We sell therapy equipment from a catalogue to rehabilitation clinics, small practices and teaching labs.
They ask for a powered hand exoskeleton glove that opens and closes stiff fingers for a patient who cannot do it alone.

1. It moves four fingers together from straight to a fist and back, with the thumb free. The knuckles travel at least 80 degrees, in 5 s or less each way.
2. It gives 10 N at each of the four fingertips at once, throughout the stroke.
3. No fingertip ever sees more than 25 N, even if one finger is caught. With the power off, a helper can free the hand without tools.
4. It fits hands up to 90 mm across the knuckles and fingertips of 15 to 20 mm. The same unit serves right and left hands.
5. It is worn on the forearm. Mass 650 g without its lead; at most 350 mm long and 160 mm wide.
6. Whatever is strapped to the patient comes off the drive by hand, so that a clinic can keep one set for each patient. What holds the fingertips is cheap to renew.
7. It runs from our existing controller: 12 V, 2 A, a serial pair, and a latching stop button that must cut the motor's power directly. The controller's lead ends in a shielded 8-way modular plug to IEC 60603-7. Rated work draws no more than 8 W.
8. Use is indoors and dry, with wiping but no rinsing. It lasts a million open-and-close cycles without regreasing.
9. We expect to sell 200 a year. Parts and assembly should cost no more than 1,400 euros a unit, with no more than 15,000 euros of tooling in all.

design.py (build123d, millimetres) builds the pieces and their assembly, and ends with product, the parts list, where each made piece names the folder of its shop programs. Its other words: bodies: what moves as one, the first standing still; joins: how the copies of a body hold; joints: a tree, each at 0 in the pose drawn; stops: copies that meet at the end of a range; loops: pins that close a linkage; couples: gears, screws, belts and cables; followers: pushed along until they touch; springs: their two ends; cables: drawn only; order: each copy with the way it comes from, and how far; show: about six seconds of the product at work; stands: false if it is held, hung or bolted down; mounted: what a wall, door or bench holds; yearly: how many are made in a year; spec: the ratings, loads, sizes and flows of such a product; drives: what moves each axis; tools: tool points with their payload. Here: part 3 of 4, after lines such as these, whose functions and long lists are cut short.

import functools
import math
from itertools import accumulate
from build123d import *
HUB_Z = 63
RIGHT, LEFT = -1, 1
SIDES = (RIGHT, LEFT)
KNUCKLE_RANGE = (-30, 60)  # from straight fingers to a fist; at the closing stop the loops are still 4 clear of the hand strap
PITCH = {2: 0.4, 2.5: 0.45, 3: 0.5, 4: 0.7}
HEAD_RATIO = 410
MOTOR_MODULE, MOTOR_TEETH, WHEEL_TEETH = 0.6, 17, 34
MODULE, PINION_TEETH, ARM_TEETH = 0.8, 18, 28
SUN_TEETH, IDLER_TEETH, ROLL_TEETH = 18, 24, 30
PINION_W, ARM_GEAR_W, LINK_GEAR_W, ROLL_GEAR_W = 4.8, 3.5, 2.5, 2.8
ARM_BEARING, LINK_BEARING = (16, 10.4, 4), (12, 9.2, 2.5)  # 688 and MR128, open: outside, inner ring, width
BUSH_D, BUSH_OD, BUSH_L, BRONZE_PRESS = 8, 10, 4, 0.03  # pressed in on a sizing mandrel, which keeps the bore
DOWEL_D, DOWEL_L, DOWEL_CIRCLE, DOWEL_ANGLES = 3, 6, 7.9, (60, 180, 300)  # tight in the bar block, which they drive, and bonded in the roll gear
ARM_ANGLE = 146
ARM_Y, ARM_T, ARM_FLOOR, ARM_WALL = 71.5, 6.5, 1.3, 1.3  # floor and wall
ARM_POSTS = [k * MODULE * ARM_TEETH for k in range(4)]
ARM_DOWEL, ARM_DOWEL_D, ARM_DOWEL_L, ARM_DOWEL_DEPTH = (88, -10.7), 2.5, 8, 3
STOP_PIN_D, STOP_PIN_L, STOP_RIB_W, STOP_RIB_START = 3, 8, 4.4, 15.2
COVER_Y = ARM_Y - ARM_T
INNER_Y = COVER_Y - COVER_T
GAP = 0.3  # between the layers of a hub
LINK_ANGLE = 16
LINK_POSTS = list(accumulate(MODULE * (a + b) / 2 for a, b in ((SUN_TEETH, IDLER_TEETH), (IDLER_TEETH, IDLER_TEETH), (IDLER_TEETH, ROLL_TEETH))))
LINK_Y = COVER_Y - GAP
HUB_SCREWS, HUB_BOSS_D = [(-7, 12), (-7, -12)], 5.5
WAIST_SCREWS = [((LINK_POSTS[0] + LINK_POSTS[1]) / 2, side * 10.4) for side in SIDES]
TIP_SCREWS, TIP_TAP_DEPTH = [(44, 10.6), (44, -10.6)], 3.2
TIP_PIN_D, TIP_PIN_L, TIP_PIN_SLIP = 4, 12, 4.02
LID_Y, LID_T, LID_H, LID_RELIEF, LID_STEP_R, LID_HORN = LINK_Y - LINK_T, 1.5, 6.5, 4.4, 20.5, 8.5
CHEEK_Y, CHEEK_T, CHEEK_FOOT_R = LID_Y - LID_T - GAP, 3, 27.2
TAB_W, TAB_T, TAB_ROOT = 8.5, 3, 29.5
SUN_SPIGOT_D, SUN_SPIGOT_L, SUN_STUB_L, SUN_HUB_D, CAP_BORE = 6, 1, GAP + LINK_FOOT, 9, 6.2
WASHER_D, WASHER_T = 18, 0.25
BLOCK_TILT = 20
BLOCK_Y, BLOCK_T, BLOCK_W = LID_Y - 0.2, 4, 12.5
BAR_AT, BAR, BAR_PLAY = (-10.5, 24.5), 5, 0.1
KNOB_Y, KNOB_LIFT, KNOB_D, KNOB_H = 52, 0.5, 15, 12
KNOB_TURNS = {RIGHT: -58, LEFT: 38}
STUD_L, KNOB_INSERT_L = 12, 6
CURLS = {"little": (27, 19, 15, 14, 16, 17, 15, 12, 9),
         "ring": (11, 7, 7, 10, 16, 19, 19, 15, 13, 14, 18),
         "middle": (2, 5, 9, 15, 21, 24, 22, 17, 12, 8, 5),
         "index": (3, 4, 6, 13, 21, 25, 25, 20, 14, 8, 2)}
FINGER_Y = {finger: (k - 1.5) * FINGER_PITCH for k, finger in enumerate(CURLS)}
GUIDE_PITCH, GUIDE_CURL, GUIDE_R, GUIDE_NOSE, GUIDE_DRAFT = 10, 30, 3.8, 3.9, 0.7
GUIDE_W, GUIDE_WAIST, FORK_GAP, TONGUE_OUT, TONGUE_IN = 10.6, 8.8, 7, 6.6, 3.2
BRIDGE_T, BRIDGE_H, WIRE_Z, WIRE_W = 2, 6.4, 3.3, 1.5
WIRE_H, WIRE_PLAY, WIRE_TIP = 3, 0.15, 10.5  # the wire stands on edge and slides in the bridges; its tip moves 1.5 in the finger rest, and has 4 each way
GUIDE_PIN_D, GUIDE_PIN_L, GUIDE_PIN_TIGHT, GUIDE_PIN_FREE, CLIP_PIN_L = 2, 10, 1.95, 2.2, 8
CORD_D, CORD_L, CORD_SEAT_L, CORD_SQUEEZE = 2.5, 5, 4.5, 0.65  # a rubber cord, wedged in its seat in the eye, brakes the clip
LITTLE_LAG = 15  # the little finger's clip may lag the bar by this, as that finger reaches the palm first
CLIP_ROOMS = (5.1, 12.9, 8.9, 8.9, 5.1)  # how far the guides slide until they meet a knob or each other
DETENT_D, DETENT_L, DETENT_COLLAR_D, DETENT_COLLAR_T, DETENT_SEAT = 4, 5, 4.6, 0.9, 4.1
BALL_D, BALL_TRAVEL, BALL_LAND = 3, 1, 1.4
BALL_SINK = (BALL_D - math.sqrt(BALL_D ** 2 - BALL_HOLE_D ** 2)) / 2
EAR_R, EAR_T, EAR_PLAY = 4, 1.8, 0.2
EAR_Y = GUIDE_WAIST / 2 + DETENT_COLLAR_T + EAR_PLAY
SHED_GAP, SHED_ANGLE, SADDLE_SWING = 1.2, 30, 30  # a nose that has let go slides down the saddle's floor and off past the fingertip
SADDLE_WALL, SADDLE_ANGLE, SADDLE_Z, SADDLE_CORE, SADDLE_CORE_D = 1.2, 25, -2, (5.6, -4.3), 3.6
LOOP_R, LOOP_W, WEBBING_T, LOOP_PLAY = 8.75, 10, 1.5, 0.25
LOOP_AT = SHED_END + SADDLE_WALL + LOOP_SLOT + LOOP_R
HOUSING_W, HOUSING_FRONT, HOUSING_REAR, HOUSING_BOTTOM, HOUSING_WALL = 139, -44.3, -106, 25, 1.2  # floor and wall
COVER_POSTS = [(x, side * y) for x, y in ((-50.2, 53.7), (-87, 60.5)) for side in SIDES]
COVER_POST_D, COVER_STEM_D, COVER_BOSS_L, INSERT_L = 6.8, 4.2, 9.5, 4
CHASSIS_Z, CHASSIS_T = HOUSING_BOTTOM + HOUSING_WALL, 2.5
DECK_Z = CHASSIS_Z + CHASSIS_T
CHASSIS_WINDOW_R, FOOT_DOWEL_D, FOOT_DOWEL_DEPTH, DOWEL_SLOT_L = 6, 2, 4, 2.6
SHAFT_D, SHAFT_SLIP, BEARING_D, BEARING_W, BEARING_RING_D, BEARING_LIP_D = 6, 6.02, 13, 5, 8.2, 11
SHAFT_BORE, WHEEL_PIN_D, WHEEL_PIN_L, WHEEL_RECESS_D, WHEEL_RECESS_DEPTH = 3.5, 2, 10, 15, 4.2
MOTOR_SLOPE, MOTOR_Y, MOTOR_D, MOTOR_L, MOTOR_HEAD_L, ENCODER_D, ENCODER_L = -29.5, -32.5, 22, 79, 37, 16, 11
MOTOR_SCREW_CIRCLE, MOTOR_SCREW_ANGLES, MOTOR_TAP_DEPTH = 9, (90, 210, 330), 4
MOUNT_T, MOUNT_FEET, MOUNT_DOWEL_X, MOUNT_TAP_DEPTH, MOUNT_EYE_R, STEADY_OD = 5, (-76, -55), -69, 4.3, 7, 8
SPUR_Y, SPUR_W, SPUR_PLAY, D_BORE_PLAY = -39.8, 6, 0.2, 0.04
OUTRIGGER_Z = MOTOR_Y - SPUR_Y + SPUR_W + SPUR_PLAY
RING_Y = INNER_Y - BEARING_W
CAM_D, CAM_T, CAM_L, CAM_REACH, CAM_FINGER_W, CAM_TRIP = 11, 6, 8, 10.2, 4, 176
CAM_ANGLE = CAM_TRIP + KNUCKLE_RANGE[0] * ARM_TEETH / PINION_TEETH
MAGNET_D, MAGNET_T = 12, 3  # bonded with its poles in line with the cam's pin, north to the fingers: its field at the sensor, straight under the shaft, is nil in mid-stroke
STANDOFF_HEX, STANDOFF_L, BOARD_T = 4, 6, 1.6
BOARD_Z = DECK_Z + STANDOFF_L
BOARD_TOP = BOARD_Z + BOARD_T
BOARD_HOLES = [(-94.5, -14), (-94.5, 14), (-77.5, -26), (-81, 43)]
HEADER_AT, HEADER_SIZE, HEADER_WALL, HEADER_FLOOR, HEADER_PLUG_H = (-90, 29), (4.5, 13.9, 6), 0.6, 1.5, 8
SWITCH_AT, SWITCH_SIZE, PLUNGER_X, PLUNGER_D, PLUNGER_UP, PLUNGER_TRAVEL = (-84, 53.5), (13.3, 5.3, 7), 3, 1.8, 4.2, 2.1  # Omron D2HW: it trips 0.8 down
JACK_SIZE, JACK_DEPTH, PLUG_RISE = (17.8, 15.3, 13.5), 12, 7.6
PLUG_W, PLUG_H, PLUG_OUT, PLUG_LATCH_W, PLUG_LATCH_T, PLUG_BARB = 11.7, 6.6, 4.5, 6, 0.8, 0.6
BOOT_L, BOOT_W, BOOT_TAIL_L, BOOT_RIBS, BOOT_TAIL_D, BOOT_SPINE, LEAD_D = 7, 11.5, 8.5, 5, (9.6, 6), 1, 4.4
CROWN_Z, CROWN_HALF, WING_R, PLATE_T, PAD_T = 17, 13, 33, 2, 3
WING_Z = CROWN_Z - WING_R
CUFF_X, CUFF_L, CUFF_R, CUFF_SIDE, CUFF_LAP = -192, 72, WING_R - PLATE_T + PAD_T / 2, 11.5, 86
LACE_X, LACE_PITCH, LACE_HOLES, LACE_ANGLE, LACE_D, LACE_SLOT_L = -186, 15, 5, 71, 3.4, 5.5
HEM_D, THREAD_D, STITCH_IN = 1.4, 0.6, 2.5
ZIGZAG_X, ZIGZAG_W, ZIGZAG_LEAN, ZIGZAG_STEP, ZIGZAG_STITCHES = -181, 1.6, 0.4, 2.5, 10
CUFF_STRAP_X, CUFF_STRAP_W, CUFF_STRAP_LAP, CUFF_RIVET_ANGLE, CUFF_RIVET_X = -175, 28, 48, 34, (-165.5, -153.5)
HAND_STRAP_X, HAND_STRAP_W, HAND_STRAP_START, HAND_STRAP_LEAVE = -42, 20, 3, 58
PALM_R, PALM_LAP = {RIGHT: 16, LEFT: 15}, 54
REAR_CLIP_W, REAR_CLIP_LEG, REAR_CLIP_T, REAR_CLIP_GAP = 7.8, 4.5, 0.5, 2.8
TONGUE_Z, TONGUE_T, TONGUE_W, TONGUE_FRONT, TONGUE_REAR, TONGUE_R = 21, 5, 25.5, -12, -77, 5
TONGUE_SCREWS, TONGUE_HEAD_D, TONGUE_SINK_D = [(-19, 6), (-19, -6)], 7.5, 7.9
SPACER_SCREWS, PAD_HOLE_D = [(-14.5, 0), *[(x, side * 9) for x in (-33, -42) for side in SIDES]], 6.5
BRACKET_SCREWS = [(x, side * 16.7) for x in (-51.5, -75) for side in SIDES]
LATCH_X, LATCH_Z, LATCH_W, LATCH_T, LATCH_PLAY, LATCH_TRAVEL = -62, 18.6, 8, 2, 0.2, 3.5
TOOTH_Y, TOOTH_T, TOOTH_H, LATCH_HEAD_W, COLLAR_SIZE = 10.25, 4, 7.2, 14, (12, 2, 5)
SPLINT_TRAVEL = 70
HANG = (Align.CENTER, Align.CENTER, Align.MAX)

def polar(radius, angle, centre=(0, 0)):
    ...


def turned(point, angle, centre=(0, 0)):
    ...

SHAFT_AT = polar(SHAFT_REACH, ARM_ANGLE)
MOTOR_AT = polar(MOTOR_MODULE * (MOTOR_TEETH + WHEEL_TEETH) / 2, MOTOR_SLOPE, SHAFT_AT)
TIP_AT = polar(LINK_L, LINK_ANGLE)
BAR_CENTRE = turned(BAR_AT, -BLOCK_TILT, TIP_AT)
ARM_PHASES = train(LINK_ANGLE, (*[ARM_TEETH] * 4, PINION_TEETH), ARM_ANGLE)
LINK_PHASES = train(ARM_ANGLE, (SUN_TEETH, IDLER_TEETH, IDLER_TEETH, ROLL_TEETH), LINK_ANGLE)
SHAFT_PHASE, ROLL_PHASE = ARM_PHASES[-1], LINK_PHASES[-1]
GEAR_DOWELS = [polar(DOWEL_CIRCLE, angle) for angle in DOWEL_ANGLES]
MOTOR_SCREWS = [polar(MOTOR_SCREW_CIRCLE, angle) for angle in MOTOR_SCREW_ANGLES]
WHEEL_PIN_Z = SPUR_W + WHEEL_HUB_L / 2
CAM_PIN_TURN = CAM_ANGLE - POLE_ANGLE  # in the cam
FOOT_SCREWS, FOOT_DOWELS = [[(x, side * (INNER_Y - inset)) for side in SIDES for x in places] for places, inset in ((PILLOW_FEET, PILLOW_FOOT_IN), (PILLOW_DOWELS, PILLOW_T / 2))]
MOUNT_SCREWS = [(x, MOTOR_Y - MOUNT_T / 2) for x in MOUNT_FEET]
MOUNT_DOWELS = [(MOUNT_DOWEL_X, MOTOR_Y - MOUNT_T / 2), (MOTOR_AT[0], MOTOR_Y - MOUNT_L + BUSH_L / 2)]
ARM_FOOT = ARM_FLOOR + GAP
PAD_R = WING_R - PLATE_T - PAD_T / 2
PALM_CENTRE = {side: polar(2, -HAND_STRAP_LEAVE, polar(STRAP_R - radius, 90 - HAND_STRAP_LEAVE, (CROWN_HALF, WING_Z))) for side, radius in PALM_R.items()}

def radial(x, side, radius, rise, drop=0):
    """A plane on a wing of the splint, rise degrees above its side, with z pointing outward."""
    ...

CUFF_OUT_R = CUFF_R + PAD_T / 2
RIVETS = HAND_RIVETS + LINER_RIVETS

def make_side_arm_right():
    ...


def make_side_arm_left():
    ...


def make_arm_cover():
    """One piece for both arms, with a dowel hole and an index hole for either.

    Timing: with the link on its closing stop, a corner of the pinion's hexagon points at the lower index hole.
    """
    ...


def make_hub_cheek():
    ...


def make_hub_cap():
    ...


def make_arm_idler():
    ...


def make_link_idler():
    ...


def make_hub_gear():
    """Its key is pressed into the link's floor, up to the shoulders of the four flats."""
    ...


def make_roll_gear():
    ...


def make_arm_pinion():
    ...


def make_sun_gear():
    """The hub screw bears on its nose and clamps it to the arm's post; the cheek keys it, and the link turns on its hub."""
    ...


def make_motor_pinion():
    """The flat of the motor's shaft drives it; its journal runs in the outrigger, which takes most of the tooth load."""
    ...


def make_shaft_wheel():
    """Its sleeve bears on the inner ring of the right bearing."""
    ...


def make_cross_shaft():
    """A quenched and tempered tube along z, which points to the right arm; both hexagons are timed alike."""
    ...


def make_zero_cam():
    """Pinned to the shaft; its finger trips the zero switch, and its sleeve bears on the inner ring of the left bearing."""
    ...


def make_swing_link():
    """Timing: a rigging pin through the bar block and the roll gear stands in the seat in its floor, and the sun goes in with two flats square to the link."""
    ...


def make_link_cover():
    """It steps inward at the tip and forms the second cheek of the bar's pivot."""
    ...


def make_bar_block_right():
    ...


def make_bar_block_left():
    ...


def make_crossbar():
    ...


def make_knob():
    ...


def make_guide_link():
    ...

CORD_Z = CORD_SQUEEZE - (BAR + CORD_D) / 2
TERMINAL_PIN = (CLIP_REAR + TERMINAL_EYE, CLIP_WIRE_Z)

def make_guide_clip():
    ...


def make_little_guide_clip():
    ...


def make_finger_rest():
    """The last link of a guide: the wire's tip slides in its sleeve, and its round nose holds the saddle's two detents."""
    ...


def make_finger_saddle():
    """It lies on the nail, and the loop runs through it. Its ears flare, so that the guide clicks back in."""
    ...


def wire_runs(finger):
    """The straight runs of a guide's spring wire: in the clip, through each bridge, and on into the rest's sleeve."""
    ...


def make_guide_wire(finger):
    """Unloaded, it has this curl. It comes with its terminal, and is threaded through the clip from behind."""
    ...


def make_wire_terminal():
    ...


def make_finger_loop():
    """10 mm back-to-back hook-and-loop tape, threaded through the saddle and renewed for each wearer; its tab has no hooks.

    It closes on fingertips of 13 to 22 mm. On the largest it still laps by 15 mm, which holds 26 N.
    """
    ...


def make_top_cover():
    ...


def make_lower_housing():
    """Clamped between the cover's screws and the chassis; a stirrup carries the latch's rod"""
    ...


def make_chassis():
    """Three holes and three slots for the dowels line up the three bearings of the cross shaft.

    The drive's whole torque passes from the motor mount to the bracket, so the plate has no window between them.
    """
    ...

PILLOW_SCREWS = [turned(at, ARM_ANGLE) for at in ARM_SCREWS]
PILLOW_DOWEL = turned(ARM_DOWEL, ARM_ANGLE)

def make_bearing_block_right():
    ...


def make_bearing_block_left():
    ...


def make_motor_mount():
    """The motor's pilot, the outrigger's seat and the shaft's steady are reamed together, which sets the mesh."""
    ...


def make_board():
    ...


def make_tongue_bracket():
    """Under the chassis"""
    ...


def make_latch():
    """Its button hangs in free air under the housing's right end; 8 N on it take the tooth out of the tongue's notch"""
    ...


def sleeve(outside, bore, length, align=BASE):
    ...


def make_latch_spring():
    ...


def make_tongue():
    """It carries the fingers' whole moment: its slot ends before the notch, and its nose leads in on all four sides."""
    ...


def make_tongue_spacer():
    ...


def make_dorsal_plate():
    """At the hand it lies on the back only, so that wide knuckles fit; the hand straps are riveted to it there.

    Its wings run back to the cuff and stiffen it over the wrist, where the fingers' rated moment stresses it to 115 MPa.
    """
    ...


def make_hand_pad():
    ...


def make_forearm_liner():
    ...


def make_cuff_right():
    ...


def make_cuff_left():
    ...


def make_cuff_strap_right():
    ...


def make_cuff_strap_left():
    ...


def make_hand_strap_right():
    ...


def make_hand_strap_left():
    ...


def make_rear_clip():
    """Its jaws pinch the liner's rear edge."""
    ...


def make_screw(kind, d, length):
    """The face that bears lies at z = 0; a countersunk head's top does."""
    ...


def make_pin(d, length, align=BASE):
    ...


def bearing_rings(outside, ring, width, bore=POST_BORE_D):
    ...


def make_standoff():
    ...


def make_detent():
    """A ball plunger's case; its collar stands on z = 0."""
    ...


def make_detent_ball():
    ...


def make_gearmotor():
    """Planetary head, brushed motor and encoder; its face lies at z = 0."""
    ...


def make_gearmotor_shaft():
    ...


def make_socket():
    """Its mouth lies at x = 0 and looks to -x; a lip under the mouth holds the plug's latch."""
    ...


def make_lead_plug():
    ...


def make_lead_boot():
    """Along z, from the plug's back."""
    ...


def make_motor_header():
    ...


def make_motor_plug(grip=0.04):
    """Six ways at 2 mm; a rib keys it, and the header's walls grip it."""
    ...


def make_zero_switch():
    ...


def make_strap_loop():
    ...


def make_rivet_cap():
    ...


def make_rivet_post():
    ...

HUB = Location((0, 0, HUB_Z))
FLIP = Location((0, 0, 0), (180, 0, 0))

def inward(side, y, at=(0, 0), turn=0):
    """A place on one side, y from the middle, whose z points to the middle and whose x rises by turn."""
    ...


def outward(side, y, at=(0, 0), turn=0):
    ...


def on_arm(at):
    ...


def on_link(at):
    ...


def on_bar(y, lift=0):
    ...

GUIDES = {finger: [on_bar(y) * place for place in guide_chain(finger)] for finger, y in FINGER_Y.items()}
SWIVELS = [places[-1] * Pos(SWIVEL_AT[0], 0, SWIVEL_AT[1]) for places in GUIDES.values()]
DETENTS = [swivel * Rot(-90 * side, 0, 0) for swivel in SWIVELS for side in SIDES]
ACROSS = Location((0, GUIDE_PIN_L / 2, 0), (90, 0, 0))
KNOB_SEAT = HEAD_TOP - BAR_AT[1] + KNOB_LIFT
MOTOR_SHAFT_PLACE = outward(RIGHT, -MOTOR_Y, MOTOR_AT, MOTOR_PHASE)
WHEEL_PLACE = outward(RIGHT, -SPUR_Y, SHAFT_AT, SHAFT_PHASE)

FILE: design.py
CAM_PLACE = outward(LEFT, RING_Y - CAM_L, SHAFT_AT, CAM_ANGLE)
CAM_PIN_PLACE = CAM_PLACE * Rot(0, 0, CAM_PIN_TURN) * Location((-WHEEL_PIN_L / 2, 0, CAM_T / 2), (0, 90, 0))
SOCKET_PLACE = HUB * Pos(HOUSING_REAR, 0, BOARD_TOP)
PLUNGER_AT = (SWITCH_AT[0] + PLUNGER_X, SWITCH_AT[1], HUB_Z + BOARD_TOP + 1 + PLUNGER_TRAVEL)
SPRING_AT = (LATCH_X, TOOTH_Y + TOOTH_T, HUB_Z + LATCH_Z + TOOTH_H / 2)
ARM_GEAR_Y, PINION_Y = ARM_Y - ARM_FOOT, ARM_Y - ARM_FLOOR - 0.2
LINK_GEAR_Y = COVER_Y - SUN_STUB_L
ROLL_GEAR_Y = BLOCK_Y + ROLL_GEAR_W

if __name__ == "__main__":
    arm_cover, cheek, cap, sun, link, lid = make_arm_cover(), make_hub_cheek(), make_hub_cap(), make_sun_gear(), make_swing_link(), make_link_cover()
    arm_pinion, arm_idler, hub_gear, link_idler, roll_gear = make_arm_pinion(), make_arm_idler(), make_hub_gear(), make_link_idler(), make_roll_gear()
    knob, clip, guide_link, rest, loop = make_knob(), make_guide_clip(), make_guide_link(), make_finger_rest(), make_finger_loop()
    saddle, detent, ball = make_finger_saddle(), make_detent(), make_detent_ball()
    bush, washer = sleeve(BUSH_OD + BRONZE_PRESS, BUSH_D, BUSH_L), sleeve(WASHER_D, SUN_HUB_D + 0.1, WASHER_T)
    outer_ring, inner_ring = bearing_rings(BEARING_D, BEARING_RING_D, BEARING_W, SHAFT_D)
    (arm_outer, arm_inner), (link_outer, link_inner) = bearing_rings(*ARM_BEARING), bearing_rings(*LINK_BEARING)
    standoff, cover_insert, knob_insert = make_standoff(), sleeve(3.5, 2.5, INSERT_L, HANG), sleeve(5, 4, KNOB_INSERT_L, HANG)
    roll_dowel, arm_dowel, stop_pin, tip_pin = make_pin(DOWEL_D, DOWEL_L), make_pin(ARM_DOWEL_D, ARM_DOWEL_L), make_pin(STOP_PIN_D, STOP_PIN_L), make_pin(TIP_PIN_D, TIP_PIN_L)
    guide_pin, cord, stud = make_pin(GUIDE_PIN_D, GUIDE_PIN_L), make_pin(CORD_D, CORD_L), make_pin(4, STUD_L, HANG)
    terminal, clip_pin, foot_dowel, spring_pin = make_wire_terminal(), make_pin(GUIDE_PIN_D, CLIP_PIN_L), make_pin(FOOT_DOWEL_D, DOWEL_L), make_pin(WHEEL_PIN_D, WHEEL_PIN_L)
    rivet_cap, rivet_post, strap_loop, rear_clip = make_rivet_cap(), make_rivet_post(), make_strap_loop(), make_rear_clip()
    chassis_screw, arm_screw, hub_screw, tab_screw = make_screw("sunk", 2.5, 8), make_screw("sunk", 3, 14), make_screw("button", 4, 16), make_screw("sunk", 2.5, 8)
    lid_screw, waist_screw, tip_screw = make_screw("sunk", 2, 6), make_screw("sunk", 2, 6), make_screw("sunk", 2, 8)
    motor_screw, mount_screw, standoff_screw = make_screw("cap", 2, 8), make_screw("sunk", 2.5, 6), make_screw("sunk", 2.5, 5)
    board_screw, cover_screw, spacer_screw, tongue_screw = make_screw("button", 2.5, 4), make_screw("button", 2.5, 10), make_screw("button", 3, 5), make_screw("cross", 4, 10)

    assembly = Compound(children=[
        HUB * Pos(0, 0, CHASSIS_Z) * make_chassis(),  # Chassis-1
        HUB * make_top_cover(),  # Top cover-1
        HUB * make_lower_housing(),  # Lower housing-1
        *[HUB * Pos(*at, DECK_Z) * FLIP * cover_insert for at in COVER_POSTS],  # Cover insert
        *[HUB * Pos(*at, HOUSING_BOTTOM) * FLIP * cover_screw for at in COVER_POSTS],  # Cover screw
        inward(RIGHT, INNER_Y) * make_bearing_block_right(),  # Bearing block right-1
        inward(LEFT, INNER_Y) * make_bearing_block_left(),  # Bearing block left-1
        outward(RIGHT, -MOTOR_Y) * make_motor_mount(),  # Motor mount-1
        *[HUB * Pos(*at, CHASSIS_Z) * FLIP * chassis_screw for at in FOOT_SCREWS],  # Chassis screw
        *[HUB * Pos(*at, DECK_Z) * chassis_screw for at in BRACKET_SCREWS],  # Chassis screw
        *[HUB * Pos(*at, CHASSIS_Z) * FLIP * mount_screw for at in MOUNT_SCREWS],  # Mount screw
        *[HUB * Pos(*at, CHASSIS_Z) * foot_dowel for at in FOOT_DOWELS + MOUNT_DOWELS],  # Foot dowel
        outward(RIGHT, -MOTOR_Y, MOTOR_AT) * make_gearmotor(),  # Gearmotor-1
        MOTOR_SHAFT_PLACE * make_gearmotor_shaft(),  # Gearmotor shaft-1
        *[outward(RIGHT, MOUNT_T - MOTOR_Y, turned(at, 0, MOTOR_AT)) * motor_screw for at in MOTOR_SCREWS],  # Motor screw
        MOTOR_SHAFT_PLACE * Pos(0, 0, MOTOR_Y - SPUR_Y) * make_motor_pinion(),  # Motor pinion-1
        MOTOR_SHAFT_PLACE * Pos(0, 0, OUTRIGGER_Z) * bush,  # Pinion bush-1
        outward(RIGHT, 0, SHAFT_AT, SHAFT_PHASE) * make_cross_shaft(),  # Cross shaft-1
        outward(RIGHT, -MOTOR_Y, SHAFT_AT) * sleeve(STEADY_OD + BRONZE_PRESS, SHAFT_D + 0.04, MOUNT_T),  # Steady bush-1
        WHEEL_PLACE * make_shaft_wheel(),  # Shaft wheel-1
        WHEEL_PLACE * Location((-WHEEL_PIN_L / 2, 0, WHEEL_PIN_Z), (0, 90, 0)) * spring_pin,  # Wheel pin-1
        CAM_PLACE * make_zero_cam(),  # Zero cam-1
        CAM_PIN_PLACE * spring_pin,  # Cam pin-1
        inward(LEFT, RING_Y - CAM_L, SHAFT_AT) * sleeve(MAGNET_D, SHAFT_D + 0.05, MAGNET_T),  # Angle magnet-1
        *[inward(side, INNER_Y, SHAFT_AT) * outer_ring for side in SIDES],  # Bearing outer ring
        *[inward(side, INNER_Y, SHAFT_AT) * inner_ring for side in SIDES],  # Bearing inner ring

        HUB * Pos(0, 0, BOARD_Z) * make_board(),  # Board-1
        *[HUB * Pos(*at, DECK_Z) * standoff for at in BOARD_HOLES],  # Standoff
        *[HUB * Pos(*at, CHASSIS_Z) * FLIP * standoff_screw for at in BOARD_HOLES],  # Standoff screw
        *[HUB * Pos(*at, BOARD_TOP) * board_screw for at in BOARD_HOLES],  # Board screw
        SOCKET_PLACE * make_socket(),  # Lead socket-1
        SOCKET_PLACE * make_lead_plug(),  # Lead plug-1
        SOCKET_PLACE * Location((-PLUG_OUT, 0, PLUG_RISE), (0, -90, 0)) * make_lead_boot(),  # Lead boot-1
        HUB * Pos(*HEADER_AT, BOARD_TOP) * make_motor_header(),  # Motor header-1
        HUB * Pos(*HEADER_AT, BOARD_TOP + HEADER_FLOOR) * make_motor_plug(),  # Motor plug-1
        HUB * Pos(*SWITCH_AT, BOARD_TOP) * make_zero_switch(),  # Zero switch-1
        Location(PLUNGER_AT) * make_pin(PLUNGER_D, SWITCH_SIZE[2] + PLUNGER_UP - 1 - PLUNGER_TRAVEL),  # Zero switch plunger-1

        inward(RIGHT, ARM_Y, turn=ARM_ANGLE) * make_side_arm_right(),  # Side arm right-1
        inward(LEFT, ARM_Y, turn=ARM_ANGLE) * make_side_arm_left(),  # Side arm left-1
        *[inward(side, COVER_Y, turn=ARM_ANGLE) * arm_cover for side in SIDES],  # Arm cover
        *[outward(side, ARM_Y, at) * arm_screw for side in SIDES for at in PILLOW_SCREWS],  # Arm screw
        *[inward(side, COVER_Y + ARM_DOWEL_DEPTH, PILLOW_DOWEL) * arm_dowel for side in SIDES],  # Arm dowel
        *[inward(side, PINION_Y, SHAFT_AT, SHAFT_PHASE) * arm_pinion for side in SIDES],  # Arm pinion
        *[inward(side, ARM_GEAR_Y, on_arm((x, 0)), phase) * arm_idler for side in SIDES for x, phase in zip(ARM_POSTS[1:], ARM_PHASES[1:])],  # Arm idler
        *[inward(side, ARM_GEAR_Y, turn=LINK_ANGLE) * hub_gear for side in SIDES],  # Hub gear
        *[inward(side, ARM_GEAR_Y, on_arm((x, 0))) * arm_outer for side in SIDES for x in ARM_POSTS],  # Arm bearing outer ring
        *[inward(side, ARM_GEAR_Y, on_arm((x, 0))) * arm_inner for side in SIDES for x in ARM_POSTS],  # Arm bearing inner ring
        *[inward(side, INNER_Y, turn=ARM_ANGLE) * cheek for side in SIDES],  # Hub cheek
        *[inward(side, INNER_Y - TAB_T, on_arm((ARM_POSTS[2], 0))) * tab_screw for side in SIDES],  # Tab screw
        *[inward(side, COVER_Y, turn=ARM_ANGLE) * sun for side in SIDES],  # Sun gear
        *[outward(side, CHEEK_Y) * washer for side in SIDES],  # Thrust washer
        *[inward(side, CHEEK_Y - CHEEK_T) * cap for side in SIDES],  # Hub cap
        *[inward(side, CHEEK_Y - CHEEK_T) * hub_screw for side in SIDES],  # Hub screw

        *[inward(side, LINK_Y, turn=LINK_ANGLE) * link for side in SIDES],  # Swing link
        *[inward(side, LID_Y, turn=LINK_ANGLE) * lid for side in SIDES],  # Link cover
        *[inward(side, LID_Y - LID_T, on_link(at)) * lid_screw for side in SIDES for at in HUB_SCREWS],  # Link screw
        *[outward(side, LINK_Y, on_link(at)) * tip_screw for side in SIDES for at in TIP_SCREWS],  # Tip screw
        *[inward(side, LID_Y - LID_T, on_link(at)) * waist_screw for side in SIDES for at in WAIST_SCREWS],  # Waist screw
        *[outward(side, LID_Y, on_link((LINK_POSTS[0], 0))) * stop_pin for side in SIDES],  # Stop pin
        *[inward(side, LINK_Y, TIP_AT) * tip_pin for side in SIDES],  # Tip pin
        *[inward(side, LINK_GEAR_Y, on_link((x, 0)), phase) * link_idler for side in SIDES for x, phase in zip(LINK_POSTS[:2], LINK_PHASES[1:])],  # Link idler
        *[inward(side, LINK_GEAR_Y, on_link((x, 0))) * link_outer for side in SIDES for x in LINK_POSTS[:2]],  # Link bearing outer ring
        *[inward(side, LINK_GEAR_Y, on_link((x, 0))) * link_inner for side in SIDES for x in LINK_POSTS[:2]],  # Link bearing inner ring
        *[outward(side, LID_Y, TIP_AT) * bush for side in SIDES],  # Gear bush
        *[inward(side, ROLL_GEAR_Y, TIP_AT, ROLL_PHASE) * roll_gear for side in SIDES],  # Roll gear
        *[inward(side, ROLL_GEAR_Y, turned(at, ROLL_PHASE, TIP_AT)) * roll_dowel for side in SIDES for at in GEAR_DOWELS],  # Roll dowel
        inward(RIGHT, BLOCK_Y, TIP_AT, -BLOCK_TILT) * make_bar_block_right(),  # Bar block right-1
        inward(LEFT, BLOCK_Y, TIP_AT, -BLOCK_TILT) * make_bar_block_left(),  # Bar block left-1
        on_bar(0) * make_crossbar(),  # Crossbar-1
        *[on_bar(side * KNOB_Y, KNOB_SEAT) * Rot(0, 0, KNOB_TURNS[side]) * knob for side in SIDES],  # Knob
        *[on_bar(side * KNOB_Y, KNOB_SEAT) * FLIP * knob_insert for side in SIDES],  # Knob insert
        *[on_bar(side * KNOB_Y, BAR / 2 + STUD_L) * stud for side in SIDES],  # Knob stud

        on_bar(FINGER_Y["little"]) * make_little_guide_clip(),  # Little guide clip-1
        *[on_bar(y) * clip for finger, y in FINGER_Y.items() if finger != "little"],  # Guide clip
        *[on_bar(y + CORD_L / 2, CORD_Z) * Rot(90, 0, 0) * cord for y in FINGER_Y.values()],  # Clip cord
        *[place * guide_link for places in GUIDES.values() for place in places[:-1]],  # Guide link
        *[place * ACROSS * guide_pin for places in GUIDES.values() for place in places],  # Guide pin
        on_bar(FINGER_Y["little"]) * make_guide_wire("little"),  # Little guide wire-1
        on_bar(FINGER_Y["ring"]) * make_guide_wire("ring"),  # Ring guide wire-1
        on_bar(FINGER_Y["middle"]) * make_guide_wire("middle"),  # Middle guide wire-1
        on_bar(FINGER_Y["index"]) * make_guide_wire("index"),  # Index guide wire-1
        *[on_bar(y) * terminal for y in FINGER_Y.values()],  # Wire terminal
        *[on_bar(y) * Location((TERMINAL_PIN[0], CLIP_PIN_L / 2, TERMINAL_PIN[1]), (90, 0, 0)) * clip_pin for y in FINGER_Y.values()],  # Clip pin
        *[places[-1] * rest for places in GUIDES.values()],  # Finger rest
        *[place * Pos(0, 0, GUIDE_WAIST / 2) * detent for place in DETENTS],  # Detent
        *[place * Pos(0, 0, EAR_Y + BALL_SINK - BALL_D / 2) * ball for place in DETENTS],  # Detent ball
        *[swivel * saddle for swivel in SWIVELS],  # Finger saddle
        *[swivel * Location(Plane((LOOP_AT, 0, SADDLE_Z - LOOP_W / 2), x_dir=(0, 0, 1), z_dir=(0, 1, 0))) * loop for swivel in SWIVELS],  # Finger loop

        HUB * make_tongue_bracket(),  # Tongue bracket-1
        HUB * Pos(LATCH_X, 0, LATCH_Z) * make_latch(),  # Latch-1
        Location(SPRING_AT, (-90, 0, 0)) * make_latch_spring(),  # Latch spring-1
        HUB * Pos(0, 0, TONGUE_Z) * make_tongue(),  # Tongue-1
        *[HUB * Location((*at, TONGUE_Z + TONGUE_T - 0.2), (0, 0, 40)) * tongue_screw for at in TONGUE_SCREWS],  # Tongue screw
        HUB * Pos(0, 0, CROWN_Z) * make_tongue_spacer(),  # Tongue spacer-1
        *[HUB * Pos(*at, CROWN_Z - PLATE_T) * FLIP * spacer_screw for at in SPACER_SCREWS],  # Spacer screw
        HUB * make_dorsal_plate(),  # Dorsal plate-1
        HUB * make_hand_pad(),  # Hand pad-1
        HUB * Location((2 * HAND_STRAP_X + HAND_STRAP_W, 0, 0), (0, 0, 180)) * make_hand_strap_right(),  # Hand strap right-1
        HUB * make_hand_strap_left(),  # Hand strap left-1
        *[HUB * Pos(HAND_STRAP_X + HAND_STRAP_W / 2, side * (y + PALM_R[side]), z) * strap_loop for side, (y, z) in PALM_CENTRE.items()],  # Strap loop
        HUB * make_forearm_liner(),  # Forearm liner-1
        HUB * make_cuff_right(),  # Cuff right-1
        HUB * make_cuff_left(),  # Cuff left-1
        HUB * make_cuff_strap_right(),  # Cuff strap right-1
        HUB * make_cuff_strap_left(),  # Cuff strap left-1
        *[HUB * Location((CUFF_X + 0.5, (REAR_CLIP_W + side * (REAR_CLIP_W + GAP)) / 2, WING_Z + PAD_R), (0, 0, -90)) * rear_clip for side in SIDES],  # Rear clip
        *[HUB * Location(plane) * rivet_cap for plane, _ in RIVETS],  # Rivet cap
        *[HUB * Location(plane.offset(-grip)) * rivet_post for plane, grip in RIVETS],  # Rivet post
    ])


# ---------------------------------------------------------------- the product

def copies(name, *numbers):
    return [f"{name}-{k}" for k in numbers]


def axis_at(at, y=0):
    return [at[0], y, HUB_Z + at[1]]


def hinge(name, on, at, y, **more):
    return {"name": name, "type": "hinge", "on": on, "moves": name, "at": axis_at(at, y), "axis": [0, 1, 0], **more}


def mesh(follows, drive, ratio, follower, driver, **more):
    return {"follows": follows, "drive": drive, "ratio": ratio, "between": [follower, driver], **more}


def put(names, way=None, travel=20, **more):
    return {"put": [names] if isinstance(names, str) else names, **({"from": list(way), "travel": travel} if way else {}), **more}


def made(material, finish, **more):
    return {"material": material, "finish": finish, **more}


UP, DOWN, BAR_UP = (0, 0, 1), (0, 0, -1), list(Plane(on_bar(0)).z_dir)
BLACK_METAL, BLACK_PLASTIC, CLOTH = "#26262a anodised aluminium", "#1d1d1f plastic", "#1b1b1f plastic"
STRUCTURE, HARD_ALLOY = "aluminium 6061-T6", "aluminium 7075-T6"
GEAR_STEEL, SHAFT_STEEL, ACETAL = "case-hardening steel 16MnCr5", "alloy steel 42CrMo4", "acetal (POM)"
MADE = {
    "Top cover": made("PA12", "#35322f paint"), "Lower housing": made("PA12", "#35322f paint"),
    "Chassis": made(HARD_ALLOY, "aluminium"), "Bearing block right": made(STRUCTURE, "aluminium"), "Bearing block left": made(STRUCTURE, "aluminium"), "Motor mount": made(STRUCTURE, "aluminium"),
    "Motor pinion": made(GEAR_STEEL, "steel"), "Shaft wheel": made(GEAR_STEEL, "steel"), "Cross shaft": made(SHAFT_STEEL, "steel"), "Zero cam": made(STRUCTURE, "aluminium"),
    "Board": made("FR4", "green"),
    "Side arm right": made(HARD_ALLOY, BLACK_METAL), "Side arm left": made(HARD_ALLOY, BLACK_METAL), "Arm cover": made(ACETAL, BLACK_PLASTIC),
    "Hub cheek": made(ACETAL, "#26262a plastic"), "Hub cap": made(ACETAL, BLACK_PLASTIC), "Swing link": made(HARD_ALLOY, BLACK_METAL), "Link cover": made(ACETAL, "#26262a plastic"),
    **{name: made(GEAR_STEEL, "steel") for name in ("Arm pinion", "Sun gear", "Arm idler", "Hub gear", "Link idler", "Roll gear")},
    "Bar block right": made(HARD_ALLOY, BLACK_METAL), "Bar block left": made(HARD_ALLOY, BLACK_METAL), "Crossbar": made(HARD_ALLOY, "#c49a3c anodised aluminium"), "Knob": made("PA12", "#2c2d31 plastic"),
    "Guide clip": made("PA12", BLACK_PLASTIC), "Little guide clip": made("PA12", BLACK_PLASTIC),
    "Guide link": made(ACETAL, "#111113 plastic"), "Finger rest": made("PA12", BLACK_PLASTIC), "Finger loop": made("fabric", CLOTH),
    "Tongue bracket": made(STRUCTURE, BLACK_METAL), "Latch": made("PA12", BLACK_PLASTIC), "Latch spring": made("stainless steel 304", "stainless steel"),
    "Tongue": made(HARD_ALLOY, "#4a4036 anodised aluminium"), "Tongue spacer": made(HARD_ALLOY, "#332c27 anodised aluminium"), "Dorsal plate": made(HARD_ALLOY, "aluminium"),
    **{name: made("foam", CLOTH) for name in ("Hand pad", "Forearm liner", "Cuff right", "Cuff left")},  # neoprene faced with loop jersey
    "Cuff strap right": made("fabric", "#252528 plastic"), "Cuff strap left": made("fabric", "#252528 plastic"), "Hand strap right": made("fabric", CLOTH), "Hand strap left": made("fabric", CLOTH),
    "Rear clip": made("stainless steel 304", "stainless steel", flexible=True), "Finger saddle": made("PA12", BLACK_PLASTIC),
}
GEARMOTOR = f"DC gear motor {MOTOR_D} mm, 12 V 6 W, {HEAD_RATIO}:1 heavy-duty planetary head, 2.2 Nm at 0.55 A, with two-channel encoder"
SWITCH = "sealed microswitch 13.3 x 5.3 x 7 (Omron D2HW), 24 V 0.1 A, pin plunger with 1.3 mm overtravel"
ARM_BALLS, LINK_BALLS = "open deep-groove ball bearing 8 x 16 x 4 (688)", "open deep-groove ball bearing 8 x 12 x 2.5 (MR128)"
WIRE = f"beta titanium flat spring wire {WIRE_W} x {WIRE_H} (grade 19, aged) with a bonded eye terminal"
BALL_PLUNGER = f"smooth ball spring plunger {DETENT_D} x {DETENT_L} with collar, heavy spring, 6 to 12 N over {BALL_TRAVEL} mm"
LEAD = "shielded 8P8C lead with moulded boot, 1.5 A a contact"
RIVET = "double-cap rivet 10 mm, nickel-plated brass"
BOUGHT = {
    "Gearmotor": {"bought": GEARMOTOR, "material": "steel", "finish": "steel", "grams": 115,
                  "threads": [{"male": False, "d": 2, "pitch": PITCH[2], "from": [*at, 0], "to": [*at, -MOTOR_TAP_DEPTH]} for at in MOTOR_SCREWS]},
    "Gearmotor shaft": {"bought": GEARMOTOR, "material": "steel", "finish": "steel", "grams": 2.5},
    "Bearing outer ring": {"bought": "BEARING 686"}, "Bearing inner ring": {"bought": "BEARING 686"},
    **{f"{name} bearing {ring} ring": {"bought": size, "material": "bearing steel 100Cr6", "finish": "steel", "grams": grams}
       for name, size, masses in (("Arm", ARM_BALLS, (2.1, 1)), ("Link", LINK_BALLS, (0.4, 0.3))) for ring, grams in zip(("outer", "inner"), masses)},
    "Steady bush": {"bought": "oiled sintered bush 6 x 8 x 5", "material": "sintered bronze", "finish": "bronze", "grams": 0.7},
    **dict.fromkeys(("Pinion bush", "Gear bush"), {"bought": "oiled sintered bush 8 x 10 x 4", "material": "sintered bronze", "finish": "bronze", "grams": 0.75}),
    "Thrust washer": {"bought": "PTFE shim washer 9 x 18 x 0.25", "material": "PTFE", "finish": "white plastic", "grams": 0.1},
    "Angle magnet": {"bought": "ring magnet 12 x 6 x 3, magnetised across", "material": "NdFeB", "finish": "nickel", "grams": 1.9},
    "Zero switch": {"bought": SWITCH, "material": "PBT-GF30", "finish": "black plastic", "grams": 0.7},
    "Zero switch plunger": {"bought": SWITCH, "material": ACETAL, "finish": "red plastic", "grams": 0.03},
    "Lead socket": {"bought": "8P8C modular socket for boards, 1.5 A a contact", "material": "PBT-GF30", "finish": "black plastic", "grams": 3},
    "Lead plug": {"bought": LEAD, "material": "PC", "finish": "nickel", "grams": 1.6},
    "Lead boot": {"bought": LEAD, "material": "PVC", "finish": "#4d463e plastic", "grams": 1},
    "Motor header": {"bought": "JST PH header, 6 ways, 2 A", "material": "PA6", "finish": "white plastic", "grams": 0.3},
    "Motor plug": {"bought": "JST PH plug, 6 ways, 2 A", "material": "PA6", "finish": "white plastic", "grams": 0.3},
    **dict.fromkeys(("Wheel pin", "Cam pin"), {"bought": "ISO 8748 heavy-duty coiled spring pin 2 x 10", "material": "spring steel", "finish": "blackened steel", "grams": 0.2}),
    "Guide pin": {"bought": "knurled pin for plastics 2 x 10, the knurl at one end, anodised", "material": HARD_ALLOY, "finish": BLACK_METAL, "grams": 0.09},
    "Clip pin": {"bought": "knurled pin for plastics 2 x 8, the knurl at one end", "material": "stainless steel 304", "finish": "stainless steel", "grams": 0.19},
    "Clip cord": {"bought": "round cord 2.5 mm, 70 Shore A, cut to length", "material": "rubber NBR", "finish": "black rubber", "grams": 0.03},
    # The wire's maker ages it to its curl on a fixture, peens it, and bonds it in the terminal's bell-mouthed slot, so that nothing notches it.
    **{f"{finger.capitalize()} guide wire": {"bought": WIRE, "material": "titanium", "finish": "stainless steel", "grams": round(0.217 * (len(curls) + 2), 1), "flexible": True}
       for finger, curls in CURLS.items()},
    "Wire terminal": {"bought": WIRE, "material": "titanium", "finish": "blackened steel", "grams": 0.52},
    "Detent": {"bought": BALL_PLUNGER, "material": "stainless steel 304", "finish": "stainless steel", "grams": 0.2},
    "Detent ball": {"bought": BALL_PLUNGER, "material": "bearing steel 100Cr6", "finish": "steel", "grams": 0.11},
    "Standoff": {"bought": f"hexagon spacer M2.5 x {STANDOFF_L}, {STANDOFF_HEX} across flats, tapped through", "material": "mild steel S235", "finish": "zinc steel", "grams": 0.45,
                 "threads": [{"male": False, "d": 2.5, "pitch": PITCH[2.5], "from": [0, 0, 0], "to": [0, 0, STANDOFF_L]}]},
    "Strap loop": {"bought": "wire strap loop for 20 mm webbing, nickel-plated", "material": "mild steel S235", "finish": "chrome", "grams": 0.8},
    "Rivet cap": {"bought": RIVET, "material": "brass C260", "finish": "chrome", "grams": 0.3},
    "Rivet post": {"bought": RIVET, "material": "brass C260", "finish": "chrome", "grams": 0.2},
    "Tongue screw": {"bought": "ISO 7046 countersunk screw M4x10, cross recess", "material": "stainless steel 304", "finish": "stainless steel", "grams": 1.05,
                     "threads": [{"male": True, "d": 4, "pitch": PITCH[4], "from": [0, 0, -1.8], "to": [0, 0, -10]}]},
    **{name: {"bought": size} for name, size in {
        "Chassis screw": "ISO10642 M2.5x8", "Mount screw": "ISO10642 M2.5x6", "Arm screw": "ISO10642 M3x14", "Link screw": "ISO10642 M2x6", "Tip screw": "ISO10642 M2x8",
        "Board screw": "ISO7380 M2.5x4", "Cover screw": "ISO7380 M2.5x10", "Spacer screw": "ISO7380 M3x5", "Motor screw": "ISO4762 M2x8",
        "Knob stud": "ROD M4x12", "Knob insert": "INSERT M4x6", "Cover insert": "INSERT M2.5x4", "Standoff screw": "ISO10642 M2.5x5", "Foot dowel": "ISO2338 2x6", "Arm dowel": "ISO2338 2.5x8",
        "Roll dowel": "ISO2338 3x6", "Stop pin": "ISO2338 3x8", "Tip pin": "ISO2338 4x12"}.items()},
    "Tab screw": {"bought": "ISO10642 M2.5x8", "finish": "zinc steel"},
    "Waist screw": {"bought": "ISO10642 M2x6", "finish": "blackened steel"},
    "Hub screw": {"bought": "ISO7380 M4x16", "finish": "blackened steel"},
}

WRAPS = [f"{name} {hand}-1" for name in ("Cuff", "Cuff strap", "Hand strap") for hand in ("right", "left")]
BODIES = {
    "housing": ["Chassis-1"],
    "motor": ["Gearmotor shaft-1", "Motor pinion-1"],
    "cross shaft": ["Cross shaft-1", "Shaft wheel-1", "Wheel pin-1", "Zero cam-1", "Cam pin-1", "Angle magnet-1", *copies("Bearing inner ring", 1, 2), *copies("Arm pinion", 1, 2)],
    "bar roll": ["Crossbar-1", "Bar block right-1", "Bar block left-1", *copies("Roll dowel", *range(1, 7)), *copies("Gear bush", 1, 2),
                 *[copy for name in ("Roll gear", "Knob", "Knob insert", "Knob stud") for copy in copies(name, 1, 2)]],
    "switch": ["Zero switch plunger-1"],
    "latch": ["Latch-1"],
    "splint": [*[f"{name}-1" for name in ("Tongue", "Tongue spacer", "Dorsal plate", "Hand pad", "Forearm liner")], *WRAPS, *copies("Rear clip", 1, 2),
               *copies("Strap loop", 1, 2), *copies("Tongue screw", 1, 2), *copies("Spacer screw", 1, 2, 3, 4, 5), *copies("Rivet cap", *range(1, len(RIVETS) + 1)), *copies("Rivet post", *range(1, len(RIVETS) + 1))],
}
# Every screw takes threadlocker.
JOINS = [
    *[[insert, "Top cover-1", "press"] for insert in copies("Cover insert", 1, 2, 3, 4)],  # knurled and melted in, as are the knobs' inserts
    *[[f"{name}-1", "Board-1", "solder"] for name in ("Lead socket", "Motor header", "Zero switch")],
    ["Lead plug-1", "Lead socket-1", "snap"], ["Motor plug-1", "Motor header-1", "press"],
    ["Steady bush-1", "Motor mount-1", "press"], ["Pinion bush-1", "Motor mount-1", "press"],
    *[[pin, seat, "press"] for pin, hub in (("Wheel pin-1", "Shaft wheel-1"), ("Cam pin-1", "Zero cam-1")) for seat in (hub, "Cross shaft-1")], ["Angle magnet-1", "Cross shaft-1", "glue"],
    *[[dowel, "Motor mount-1", "press"] for dowel in copies("Foot dowel", 5, 6)],
    ["Hand pad-1", "Dorsal plate-1", "glue"], ["Forearm liner-1", "Dorsal plate-1", "glue"], *[[clip, "Forearm liner-1", "clamp"] for clip in copies("Rear clip", 1, 2)],
    *[[*pair, "sew"] for hand in ("right", "left") for pair in ((f"Cuff {hand}-1", "Forearm liner-1"), (f"Cuff strap {hand}-1", f"Cuff {hand}-1"))],
    ["Strap loop-1", "Hand strap right-1", "crimp"], ["Strap loop-2", "Hand strap left-1", "crimp"],  # closed round the webbing, on which they can slide
    *[[f"Rivet cap-{k}", f"Rivet post-{k}", "crimp"] for k in range(1, len(RIVETS) + 1)],
]
ROLL_RATIO = SUN_TEETH / ROLL_TEETH
JOINTS = [
    hinge("knuckle", "housing", (0, 0), RIGHT * COVER_Y, range=list(KNUCKLE_RANGE)),
    hinge("left knuckle", "housing", (0, 0), LEFT * COVER_Y, range=list(KNUCKLE_RANGE)),
    hinge("bar roll", "knuckle", TIP_AT, RIGHT * BLOCK_Y, range=[limit * ROLL_RATIO for limit in KNUCKLE_RANGE]),
    hinge("cross shaft", "housing", SHAFT_AT, 0),
    hinge("motor", "housing", MOTOR_AT, MOTOR_Y),
    {"name": "switch", "type": "slide", "on": "housing", "moves": "switch", "at": list(PLUNGER_AT), "axis": list(DOWN), "range": [0, PLUNGER_TRAVEL]},
    {"name": "latch", "type": "slide", "on": "housing", "moves": "latch", "at": [LATCH_X, 0, HUB_Z + LATCH_Z + LATCH_T / 2], "axis": [0, 1, 0], "range": [0, LATCH_TRAVEL]},
    {"name": "splint", "type": "slide", "on": "housing", "moves": "splint", "at": [LATCH_X, 0, HUB_Z + TONGUE_Z + TONGUE_T / 2], "axis": [1, 0, 0], "range": [0, SPLINT_TRAVEL],
     "comes_out": True, "after": {"latch": LATCH_TRAVEL}, "holds_by": ["Latch-1", "Tongue-1"]},
]
COUPLES, ARM_STEPS = [], []

# Each side: hub gear, three idlers and pinion in the arm; sun, two idlers and roll gear in the link.
for n, (side, hand, link_body) in enumerate(((RIGHT, "right", "knuckle"), (LEFT, "left", "left knuckle"))):
    one = lambda name: f"{name}-{n + 1}"
    some = lambda name, count: copies(name, *range(n * count + 1, (n + 1) * count + 1))
    arm, pillow, holder = (f"{name} {hand}-1" for name in ("Side arm", "Bearing block", "Bar block"))
    arm_idlers, link_idlers, roll_dowels, block_dowels = some("Arm idler", 3), some("Link idler", 2), some("Roll dowel", 3), some("Foot dowel", 2)
    outers, inners = [some(f"Arm bearing {ring} ring", 4) + some(f"Link bearing {ring} ring", 2) for ring in ("outer", "inner")]
    on_balls = list(zip([one("Hub gear"), *arm_idlers, *link_idlers], outers, inners))
    arm_joints, link_joints = [f"{hand} arm idler {k}" for k in (1, 2, 3)], [f"{hand} link idler {k}" for k in (1, 2)]
    BODIES[link_body] = [*map(one, ("Swing link", "Link cover", "Hub gear", "Stop pin", "Tip pin")), outers[0], *inners[4:], *some("Link screw", 2), *some("Waist screw", 2), *some("Tip screw", 2)]
    for joint, (gear, outer, _) in zip(arm_joints + link_joints, on_balls[1:]):
        BODIES[joint] = [gear, outer]
    JOINTS += [hinge(joint, "housing", on_arm((x, 0)), side * (ARM_GEAR_Y - ARM_GEAR_W / 2)) for joint, x in zip(arm_joints, ARM_POSTS[1:])]
    JOINTS += [hinge(joint, link_body, on_link((x, 0)), side * (LINK_GEAR_Y - LINK_GEAR_W / 2)) for joint, x in zip(link_joints, LINK_POSTS)]
    JOINS += [[*pair, "press"] for pair in (
        *[(outer, gear) for gear, outer, _ in on_balls], (one("Hub gear"), one("Swing link")), (one("Gear bush"), one("Roll gear")),
        *[(pin, holder) for pin in roll_dowels], *[(pin, pillow) for pin in (one("Arm dowel"), *block_dowels)],
        (one("Stop pin"), one("Swing link")), (one("Tip pin"), one("Swing link")), (one("Knob insert"), one("Knob")))]
    JOINS += [[*pair, "glue"] for pair in (*zip(inners, [arm] * 4 + [one("Swing link")] * 2), *[(pin, one("Roll gear")) for pin in roll_dowels])]  # retaining compound
    JOINS.append([one("Bearing outer ring"), pillow, "press"])  # a push fit between the block's lip and the arm's cover
    JOINS.append([one("Knob stud"), one("Knob insert"), "glue"])  # high-strength threadlocker, so that the knob drives its stud on the bar
    gears = list(zip([link_body, *arm_joints, "cross shaft"], [one("Hub gear"), *arm_idlers, one("Arm pinion")], [*[ARM_TEETH] * 4, PINION_TEETH]))[::-side]
    COUPLES += [mesh(b[0], a[0], -a[2] / b[2], b[1], a[1]) for a, b in zip(gears, gears[1:])]
    COUPLES += [mesh(link_joints[0], link_body, SUN_TEETH / IDLER_TEETH, link_idlers[0], one("Sun gear"), planet=True), mesh(link_joints[1], link_joints[0], -1, *link_idlers[::-1])]

    inside, outside = (0, -side, 0), (0, side, 0)
    ARM_STEPS += [{"group": gear, "steps": [put(gear), put(rings, outside, 8)]} for gear, *rings in on_balls]
    ARM_STEPS += [
        {"group": one("Roll gear"), "steps": [put(one("Roll gear")), put(one("Gear bush"), outside, 8)]},
        {"group": f"{hand} bar block", "steps": [put(holder), put(roll_dowels, outside, 10), put("@" + one("Roll gear"), outside, 8)]},
        {"group": f"{hand} link", "steps": [
            put(one("Swing link")), put(one("Stop pin"), outside, 10), put("@" + one("Hub gear"), outside, 10),
            *[put("@" + gear, inside, 10) for gear in link_idlers], put(f"@{hand} bar block", inside, 10), put(one("Tip pin"), outside, 14), put(one("Sun gear"), inside, 12),
            put(one("Link cover"), path=[[0, -side * 6, 0], [-30, 0, -30]]), put(some("Link screw", 2) + some("Waist screw", 2), inside, 8), put(some("Tip screw", 2), outside, 10)]},
        {"group": f"{hand} arm", "steps": [
            put(arm), *[put("@" + gear, inside, 10) for gear in arm_idlers], put(one("Arm pinion"), inside, 10), put(one("Arm cover"), inside, 10), put(f"@{hand} link", inside, 15),
            put(one("Thrust washer"), inside, 10), put(one("Hub cheek"), inside, 15), put(one("Tab screw"), inside, 10), put(one("Hub cap"), inside, 10), put(one("Hub screw"), inside, 18)]},
        {"group": f"{hand} bearing block", "steps": [put(pillow), put(one("Arm dowel"), outside, 10), put(block_dowels, DOWN, 6), put([one("Bearing outer ring"), one("Bearing inner ring")], outside, 8)]},
        {"group": f"{hand} knob", "steps": [put(one("Knob")), put(one("Knob insert"), -Vector(BAR_UP), 8), put(one("Knob stud"), -Vector(BAR_UP), 14)]},
    ]
COUPLES += [mesh("bar roll", "right link idler 2", -IDLER_TEETH / ROLL_TEETH, "Roll gear-1", "Link idler-2"),
            mesh("motor", "cross shaft", -WHEEL_TEETH / MOTOR_TEETH, "Motor pinion-1", "Shaft wheel-1")]

# Each guide: a pin is tight in the fork of one link and free in the tongue of the one before.
# The spring wire passes 10 N to the fingertip with 3 to 8 mm of give, at 380 MPa at most; it endures 550, and is still elastic (830 of 1100) when the saddle lets go.
GUIDE_STEPS, WIRES, links = [], [], 0
for n, (finger, places) in enumerate(GUIDES.items(), 1):
    before, holder = f"{finger} clip", "Little guide clip-1" if finger == "little" else f"Guide clip-{n - 1}"
    steps, wire = [put(holder), put(f"Clip cord-{n}", path=[[2.5 * v for v in BAR_UP], [0, 10, 0]])], [f"{finger.capitalize()} guide wire-1", f"Wire terminal-{n}"]
    BODIES[before] = [holder, f"Clip cord-{n}", f"Clip pin-{n}", *wire]
    JOINS += [[f"Wire terminal-{n}", holder, "glue"], [f"Clip pin-{n}", holder, "press"]]
    room = [-CLIP_ROOMS[n - 1], CLIP_ROOMS[n]]
    freedom = {"type": "turn-slide", "range": {"slide": room, "turn": [-LITTLE_LAG, 0]}} if finger == "little" else {"type": "slide", "range": room}
    JOINTS.append({"name": before, "on": "bar roll", "moves": before, "at": axis_at(BAR_CENTRE, FINGER_Y[finger]), "axis": [0, 1, 0], **freedom, "holds_by": [f"Clip cord-{n}", "Crossbar-1"]})
    for k, (place, curl) in enumerate(zip(places, CURLS[finger]), 1):
        last, name, along = k == len(places), f"{finger} guide {k}", list(Plane(place).x_dir)
        links += not last
        piece, pin = f"Finger rest-{n}" if last else f"Guide link-{links}", f"Guide pin-{links + n - 1 + last}"
        BODIES[name] = [piece, pin]
        JOINS.append([pin, piece, "press"])
        JOINTS.append({"name": name, "type": "hinge", "on": before, "moves": name, "at": list(place.position), "axis": [0, 1, 0], "range": [-curl, GUIDE_CURL - curl]})
        steps += [put(piece, along, 10), put(pin, (0, 1, 0), 12)]
        before = name
    swivel, tip_pieces, detents, balls = Plane(SWIVELS[n - 1]), [f"Finger saddle-{n}", f"Finger loop-{n}"], copies("Detent", 2 * n - 1, 2 * n), copies("Detent ball", 2 * n - 1, 2 * n)
    BODIES[before] += detents + balls
    BODIES[f"{finger} saddle"] = tip_pieces
    JOINS += [[case, piece, "glue"] for case in detents]
    JOINTS.append({"name": f"{finger} saddle", "type": "hinge", "on": before, "moves": f"{finger} saddle", "at": list(swivel.origin), "axis": [0, 1, 0],
                   "range": [-SADDLE_SWING, SADDLE_SWING], "holds_by": "load"})  # the fingertip sets its angle
    GUIDE_STEPS.append({"group": f"{finger} guide", "steps": [
        *steps, put(wire, in_place="threaded"), put(f"Clip pin-{n}", (0, 1, 0), 10), *[put(pair, (0, side, 0), 8) for side, *pair in zip(SIDES, detents, balls)],
        put(tip_pieces[0], swivel.x_dir, 10, aside={copy: [0, -side * (BALL_SINK + EAR_PLAY / 2), 0] for side, copy in zip(SIDES, balls)}), put(tip_pieces[1], in_place="threaded")]})
    root, tip = ((on_bar(FINGER_Y[finger]) * Pos(wire_runs(finger)[end][end])).position for end in (0, -1))
    WIRES.append({"copy": wire[0], "from": [f"{finger} clip", list(root)], "to": [before, list(tip)]})

BAR_ASIDE, GUIDE_ENTRY_Y = 26, -40  # with its knobs loose the bar slides aside, and the guides come off its end
ORDER = [
    *ARM_STEPS, *GUIDE_STEPS,
    {"group": "board", "steps": [put("Board-1"), put(["Lead socket-1", "Motor header-1"], UP, 10), put(["Zero switch-1", "Zero switch plunger-1"], UP, 10)]},
    {"group": "bracket", "steps": [put("Tongue bracket-1"), {"group": "latch", "steps": [put("Latch-1"), put("Latch spring-1", (0, 1, 0), 6)]}, put("@latch", UP, 10)]},
    {"group": "drive", "steps": [
        put("Motor mount-1"), put(copies("Foot dowel", 5, 6), DOWN, 6), put("Steady bush-1", (0, 1, 0), 8), put("Pinion bush-1", (0, -1, 0), 8), put("Motor pinion-1", (0, 1, 0), 20),
        put(["Gearmotor-1", "Gearmotor shaft-1"], (0, 1, 0), 20), put(copies("Motor screw", 1, 2, 3), (0, -1, 0), 20),
        put("Shaft wheel-1", (SHAFT_AT[0] - MOTOR_AT[0], 0, SHAFT_AT[1] - MOTOR_AT[1]), 25), put("Cross shaft-1", (0, -1, 0), 110),
        put("Wheel pin-1", Plane(WHEEL_PLACE).x_dir * (1 if Plane(WHEEL_PLACE).x_dir.X < 0 else -1), 12), put("Angle magnet-1", (0, 1, 0), 25), put("Zero cam-1", (0, 1, 0), 22),
        put("Cam pin-1", Plane(CAM_PIN_PLACE).z_dir * (1 if Plane(CAM_PIN_PLACE).z_dir.Z > 0 else -1), 12), put("@right bearing block", (0, -1, 0), 15), put("@left bearing block", (0, 1, 0), 15)]},
    {"group": "cover", "steps": [put("Top cover-1"), put(copies("Cover insert", 1, 2, 3, 4), DOWN, 6)]},
    {"group": "splint", "steps": [
        put("Dorsal plate-1"), put("Tongue spacer-1", UP, 10), put(copies("Spacer screw", 1, 2, 3, 4, 5), DOWN, 8), put("Tongue-1", UP, 10), put(copies("Tongue screw", 1, 2), UP, 10),
        put("Hand pad-1", DOWN), put("Hand strap left-1", (1, 0, 0), 35), put("Hand strap right-1", (1, 0, 0), 35), put(copies("Strap loop", 1, 2), in_place="threaded"),
        put("Forearm liner-1", DOWN), *[put(clip, (-1, 0, 0), 8) for clip in copies("Rear clip", 1, 2)], put("Cuff left-1", (-1, 0, 0), 80), put("Cuff right-1", (-1, 0, 0), 80),
        put("Cuff strap left-1", (-1, 0, 0), 45), put("Cuff strap right-1", (-1, 0, 0), 45),
        *[step for k, (plane, _) in enumerate(RIVETS, 1) for step in (put(f"Rivet post-{k}", -plane.z_dir, 8), put(f"Rivet cap-{k}", plane.z_dir, 8))]]},
    {"group": "lead", "steps": [put(["Lead plug-1", "Lead boot-1"])]},
    put("Chassis-1"), put(copies("Standoff", 1, 2, 3, 4), UP, 10), put(copies("Standoff screw", 1, 2, 3, 4), DOWN, 8),
    put("@bracket", DOWN, 10), put(copies("Chassis screw", 5, 6, 7, 8), UP, 10),
    put("@drive", UP, 30), put(copies("Chassis screw", 1, 2, 3, 4) + copies("Mount screw", 1, 2), DOWN, 10),
    put("@right arm", (0, -1, 0), 20), put(copies("Arm screw", 1, 2, 3), (0, -1, 0), 16), put("@left arm", (0, 1, 0), 20), put(copies("Arm screw", 4, 5, 6), (0, 1, 0), 16),
    put("@board", path=[[0, 0, 2], [-40, 0, 0]]), put(copies("Board screw", 1, 2, 3, 4), UP, 8), put("Motor plug-1", UP, 8),
    put("Lower housing-1", DOWN, 60), put("@cover", UP, 45), put(copies("Cover screw", 1, 2, 3, 4), DOWN, 12),
    put("Crossbar-1", (0, 1, 0), 2 * BLOCK_Y + 5),
    *[put(f"@{finger} guide", path=[[0, GUIDE_ENTRY_Y - y, 0], [60, 0, 0]], aside={"Crossbar-1": [0, BAR_ASIDE, 0]}) for finger, y in reversed(FINGER_Y.items())],
    put(["@right knob", "@left knob"], BAR_UP, 12),
    put("@splint", (1, 0, 0), SPLINT_TRAVEL, aside={"Latch-1": [0, LATCH_TRAVEL, 0]}), put("@lead", (-1, 0, 0), 15),
]

PLUG_Z = HUB_Z + BOARD_TOP + PLUG_RISE
LEAD_WAY = [([HOUSING_REAR - PLUG_OUT - BOOT_L - BOOT_TAIL_L, 0, PLUG_Z], [-1, 0, 0]), ([-147, 22, HUB_Z + 39], [0, 1, -0.3]), ([-130, 50, HUB_Z + 22], [1, 0.5, -0.5]),
            ([-95, 56, HUB_Z + 7], [1, 0.05, -0.4]), ([-52, 59, HUB_Z - 11], [1, 0.4, -0.5]), ([-25, 80, HUB_Z - 32], [1, 0.7, -1.1]), ([5, 96, LEAD_D / 2], [1, 0.3, -0.3])]
MOTOR_WAY = [(axis_at(polar(ENCODER_D / 2, 100, MOTOR_AT), MOTOR_Y + MOTOR_L - ENCODER_L / 2), [-0.2, 0, 1]), (axis_at((-72, 59), 38), [-1, -0.3, 0]),
             (axis_at((HEADER_AT[0], BOARD_TOP + HEADER_PLUG_H), HEADER_AT[1]), [0, 0, -1])]

def lace_run(k, side):
    """From an eye, over its flap and the plate, to where the lace dives under the other flap; its turns and its knot under the flaps are left out"""
    x, top, slant = LACE_X + k * LACE_PITCH, HUB_Z + CROWN_Z + LACE_D / 2, 0.45 if k < LACE_HOLES - 1 else 0.25
    eye, edge = HUB * Location(radial(x, side, CUFF_OUT_R - 0.5, LACE_ANGLE)), polar(CUFF_OUT_R, CUFF_LAP)[0] + CROWN_HALF
    return [(list(eye.position), [0, -side, 0.7]), ([x + 1.5, side * (edge - 2), top + 1.8 + 0.5 * side], [0.3, -side, 0]),
            ([x + 2 * slant * edge, -side * (edge + 1), top - 1], [slant, -side, -0.2])]


def seams(side):
    """(thread, points): the hem and the stitches along a lace flap, and the stitches across the ends of two straps."""
    lines = ((HEM_D, CUFF_X, CUFF_L, CUFF_OUT_R, CUFF_LAP, HEM_D / 2), (THREAD_D, CUFF_X, CUFF_L, CUFF_OUT_R, CUFF_LAP, STITCH_IN),
             (THREAD_D, CUFF_STRAP_X, CUFF_STRAP_W, CUFF_OUT_R + WEBBING_T, CUFF_STRAP_LAP, STITCH_IN),
             (THREAD_D, HAND_STRAP_X, HAND_STRAP_W, WING_R + WEBBING_T, 90 - HAND_STRAP_START, STITCH_IN / 2))
    return [(d, [(list((HUB * Location(radial(end, side, radius + d / 2, edge - math.degrees(inset / radius)))).position), [1, 0, 0]) for end in (x, x + length)])
            for d, x, length, radius, edge, inset in lines]


def zigzag():
    """(thread, points): a zigzag seam across the left lace flap."""
    radius, alongs = CUFF_OUT_R + THREAD_D / 2, [math.radians(k * ZIGZAG_STEP) * CUFF_OUT_R * ZIGZAG_LEAN + ZIGZAG_W * (k % 2) for k in range(ZIGZAG_STITCHES)]
    planes = [radial(ZIGZAG_X + along, LEFT, radius, CUFF_LAP - (k + 1) * ZIGZAG_STEP) for k, along in enumerate(alongs)]
    return THREAD_D, [(list((HUB * Location(plane)).position), list(plane.y_dir)) for plane in planes]
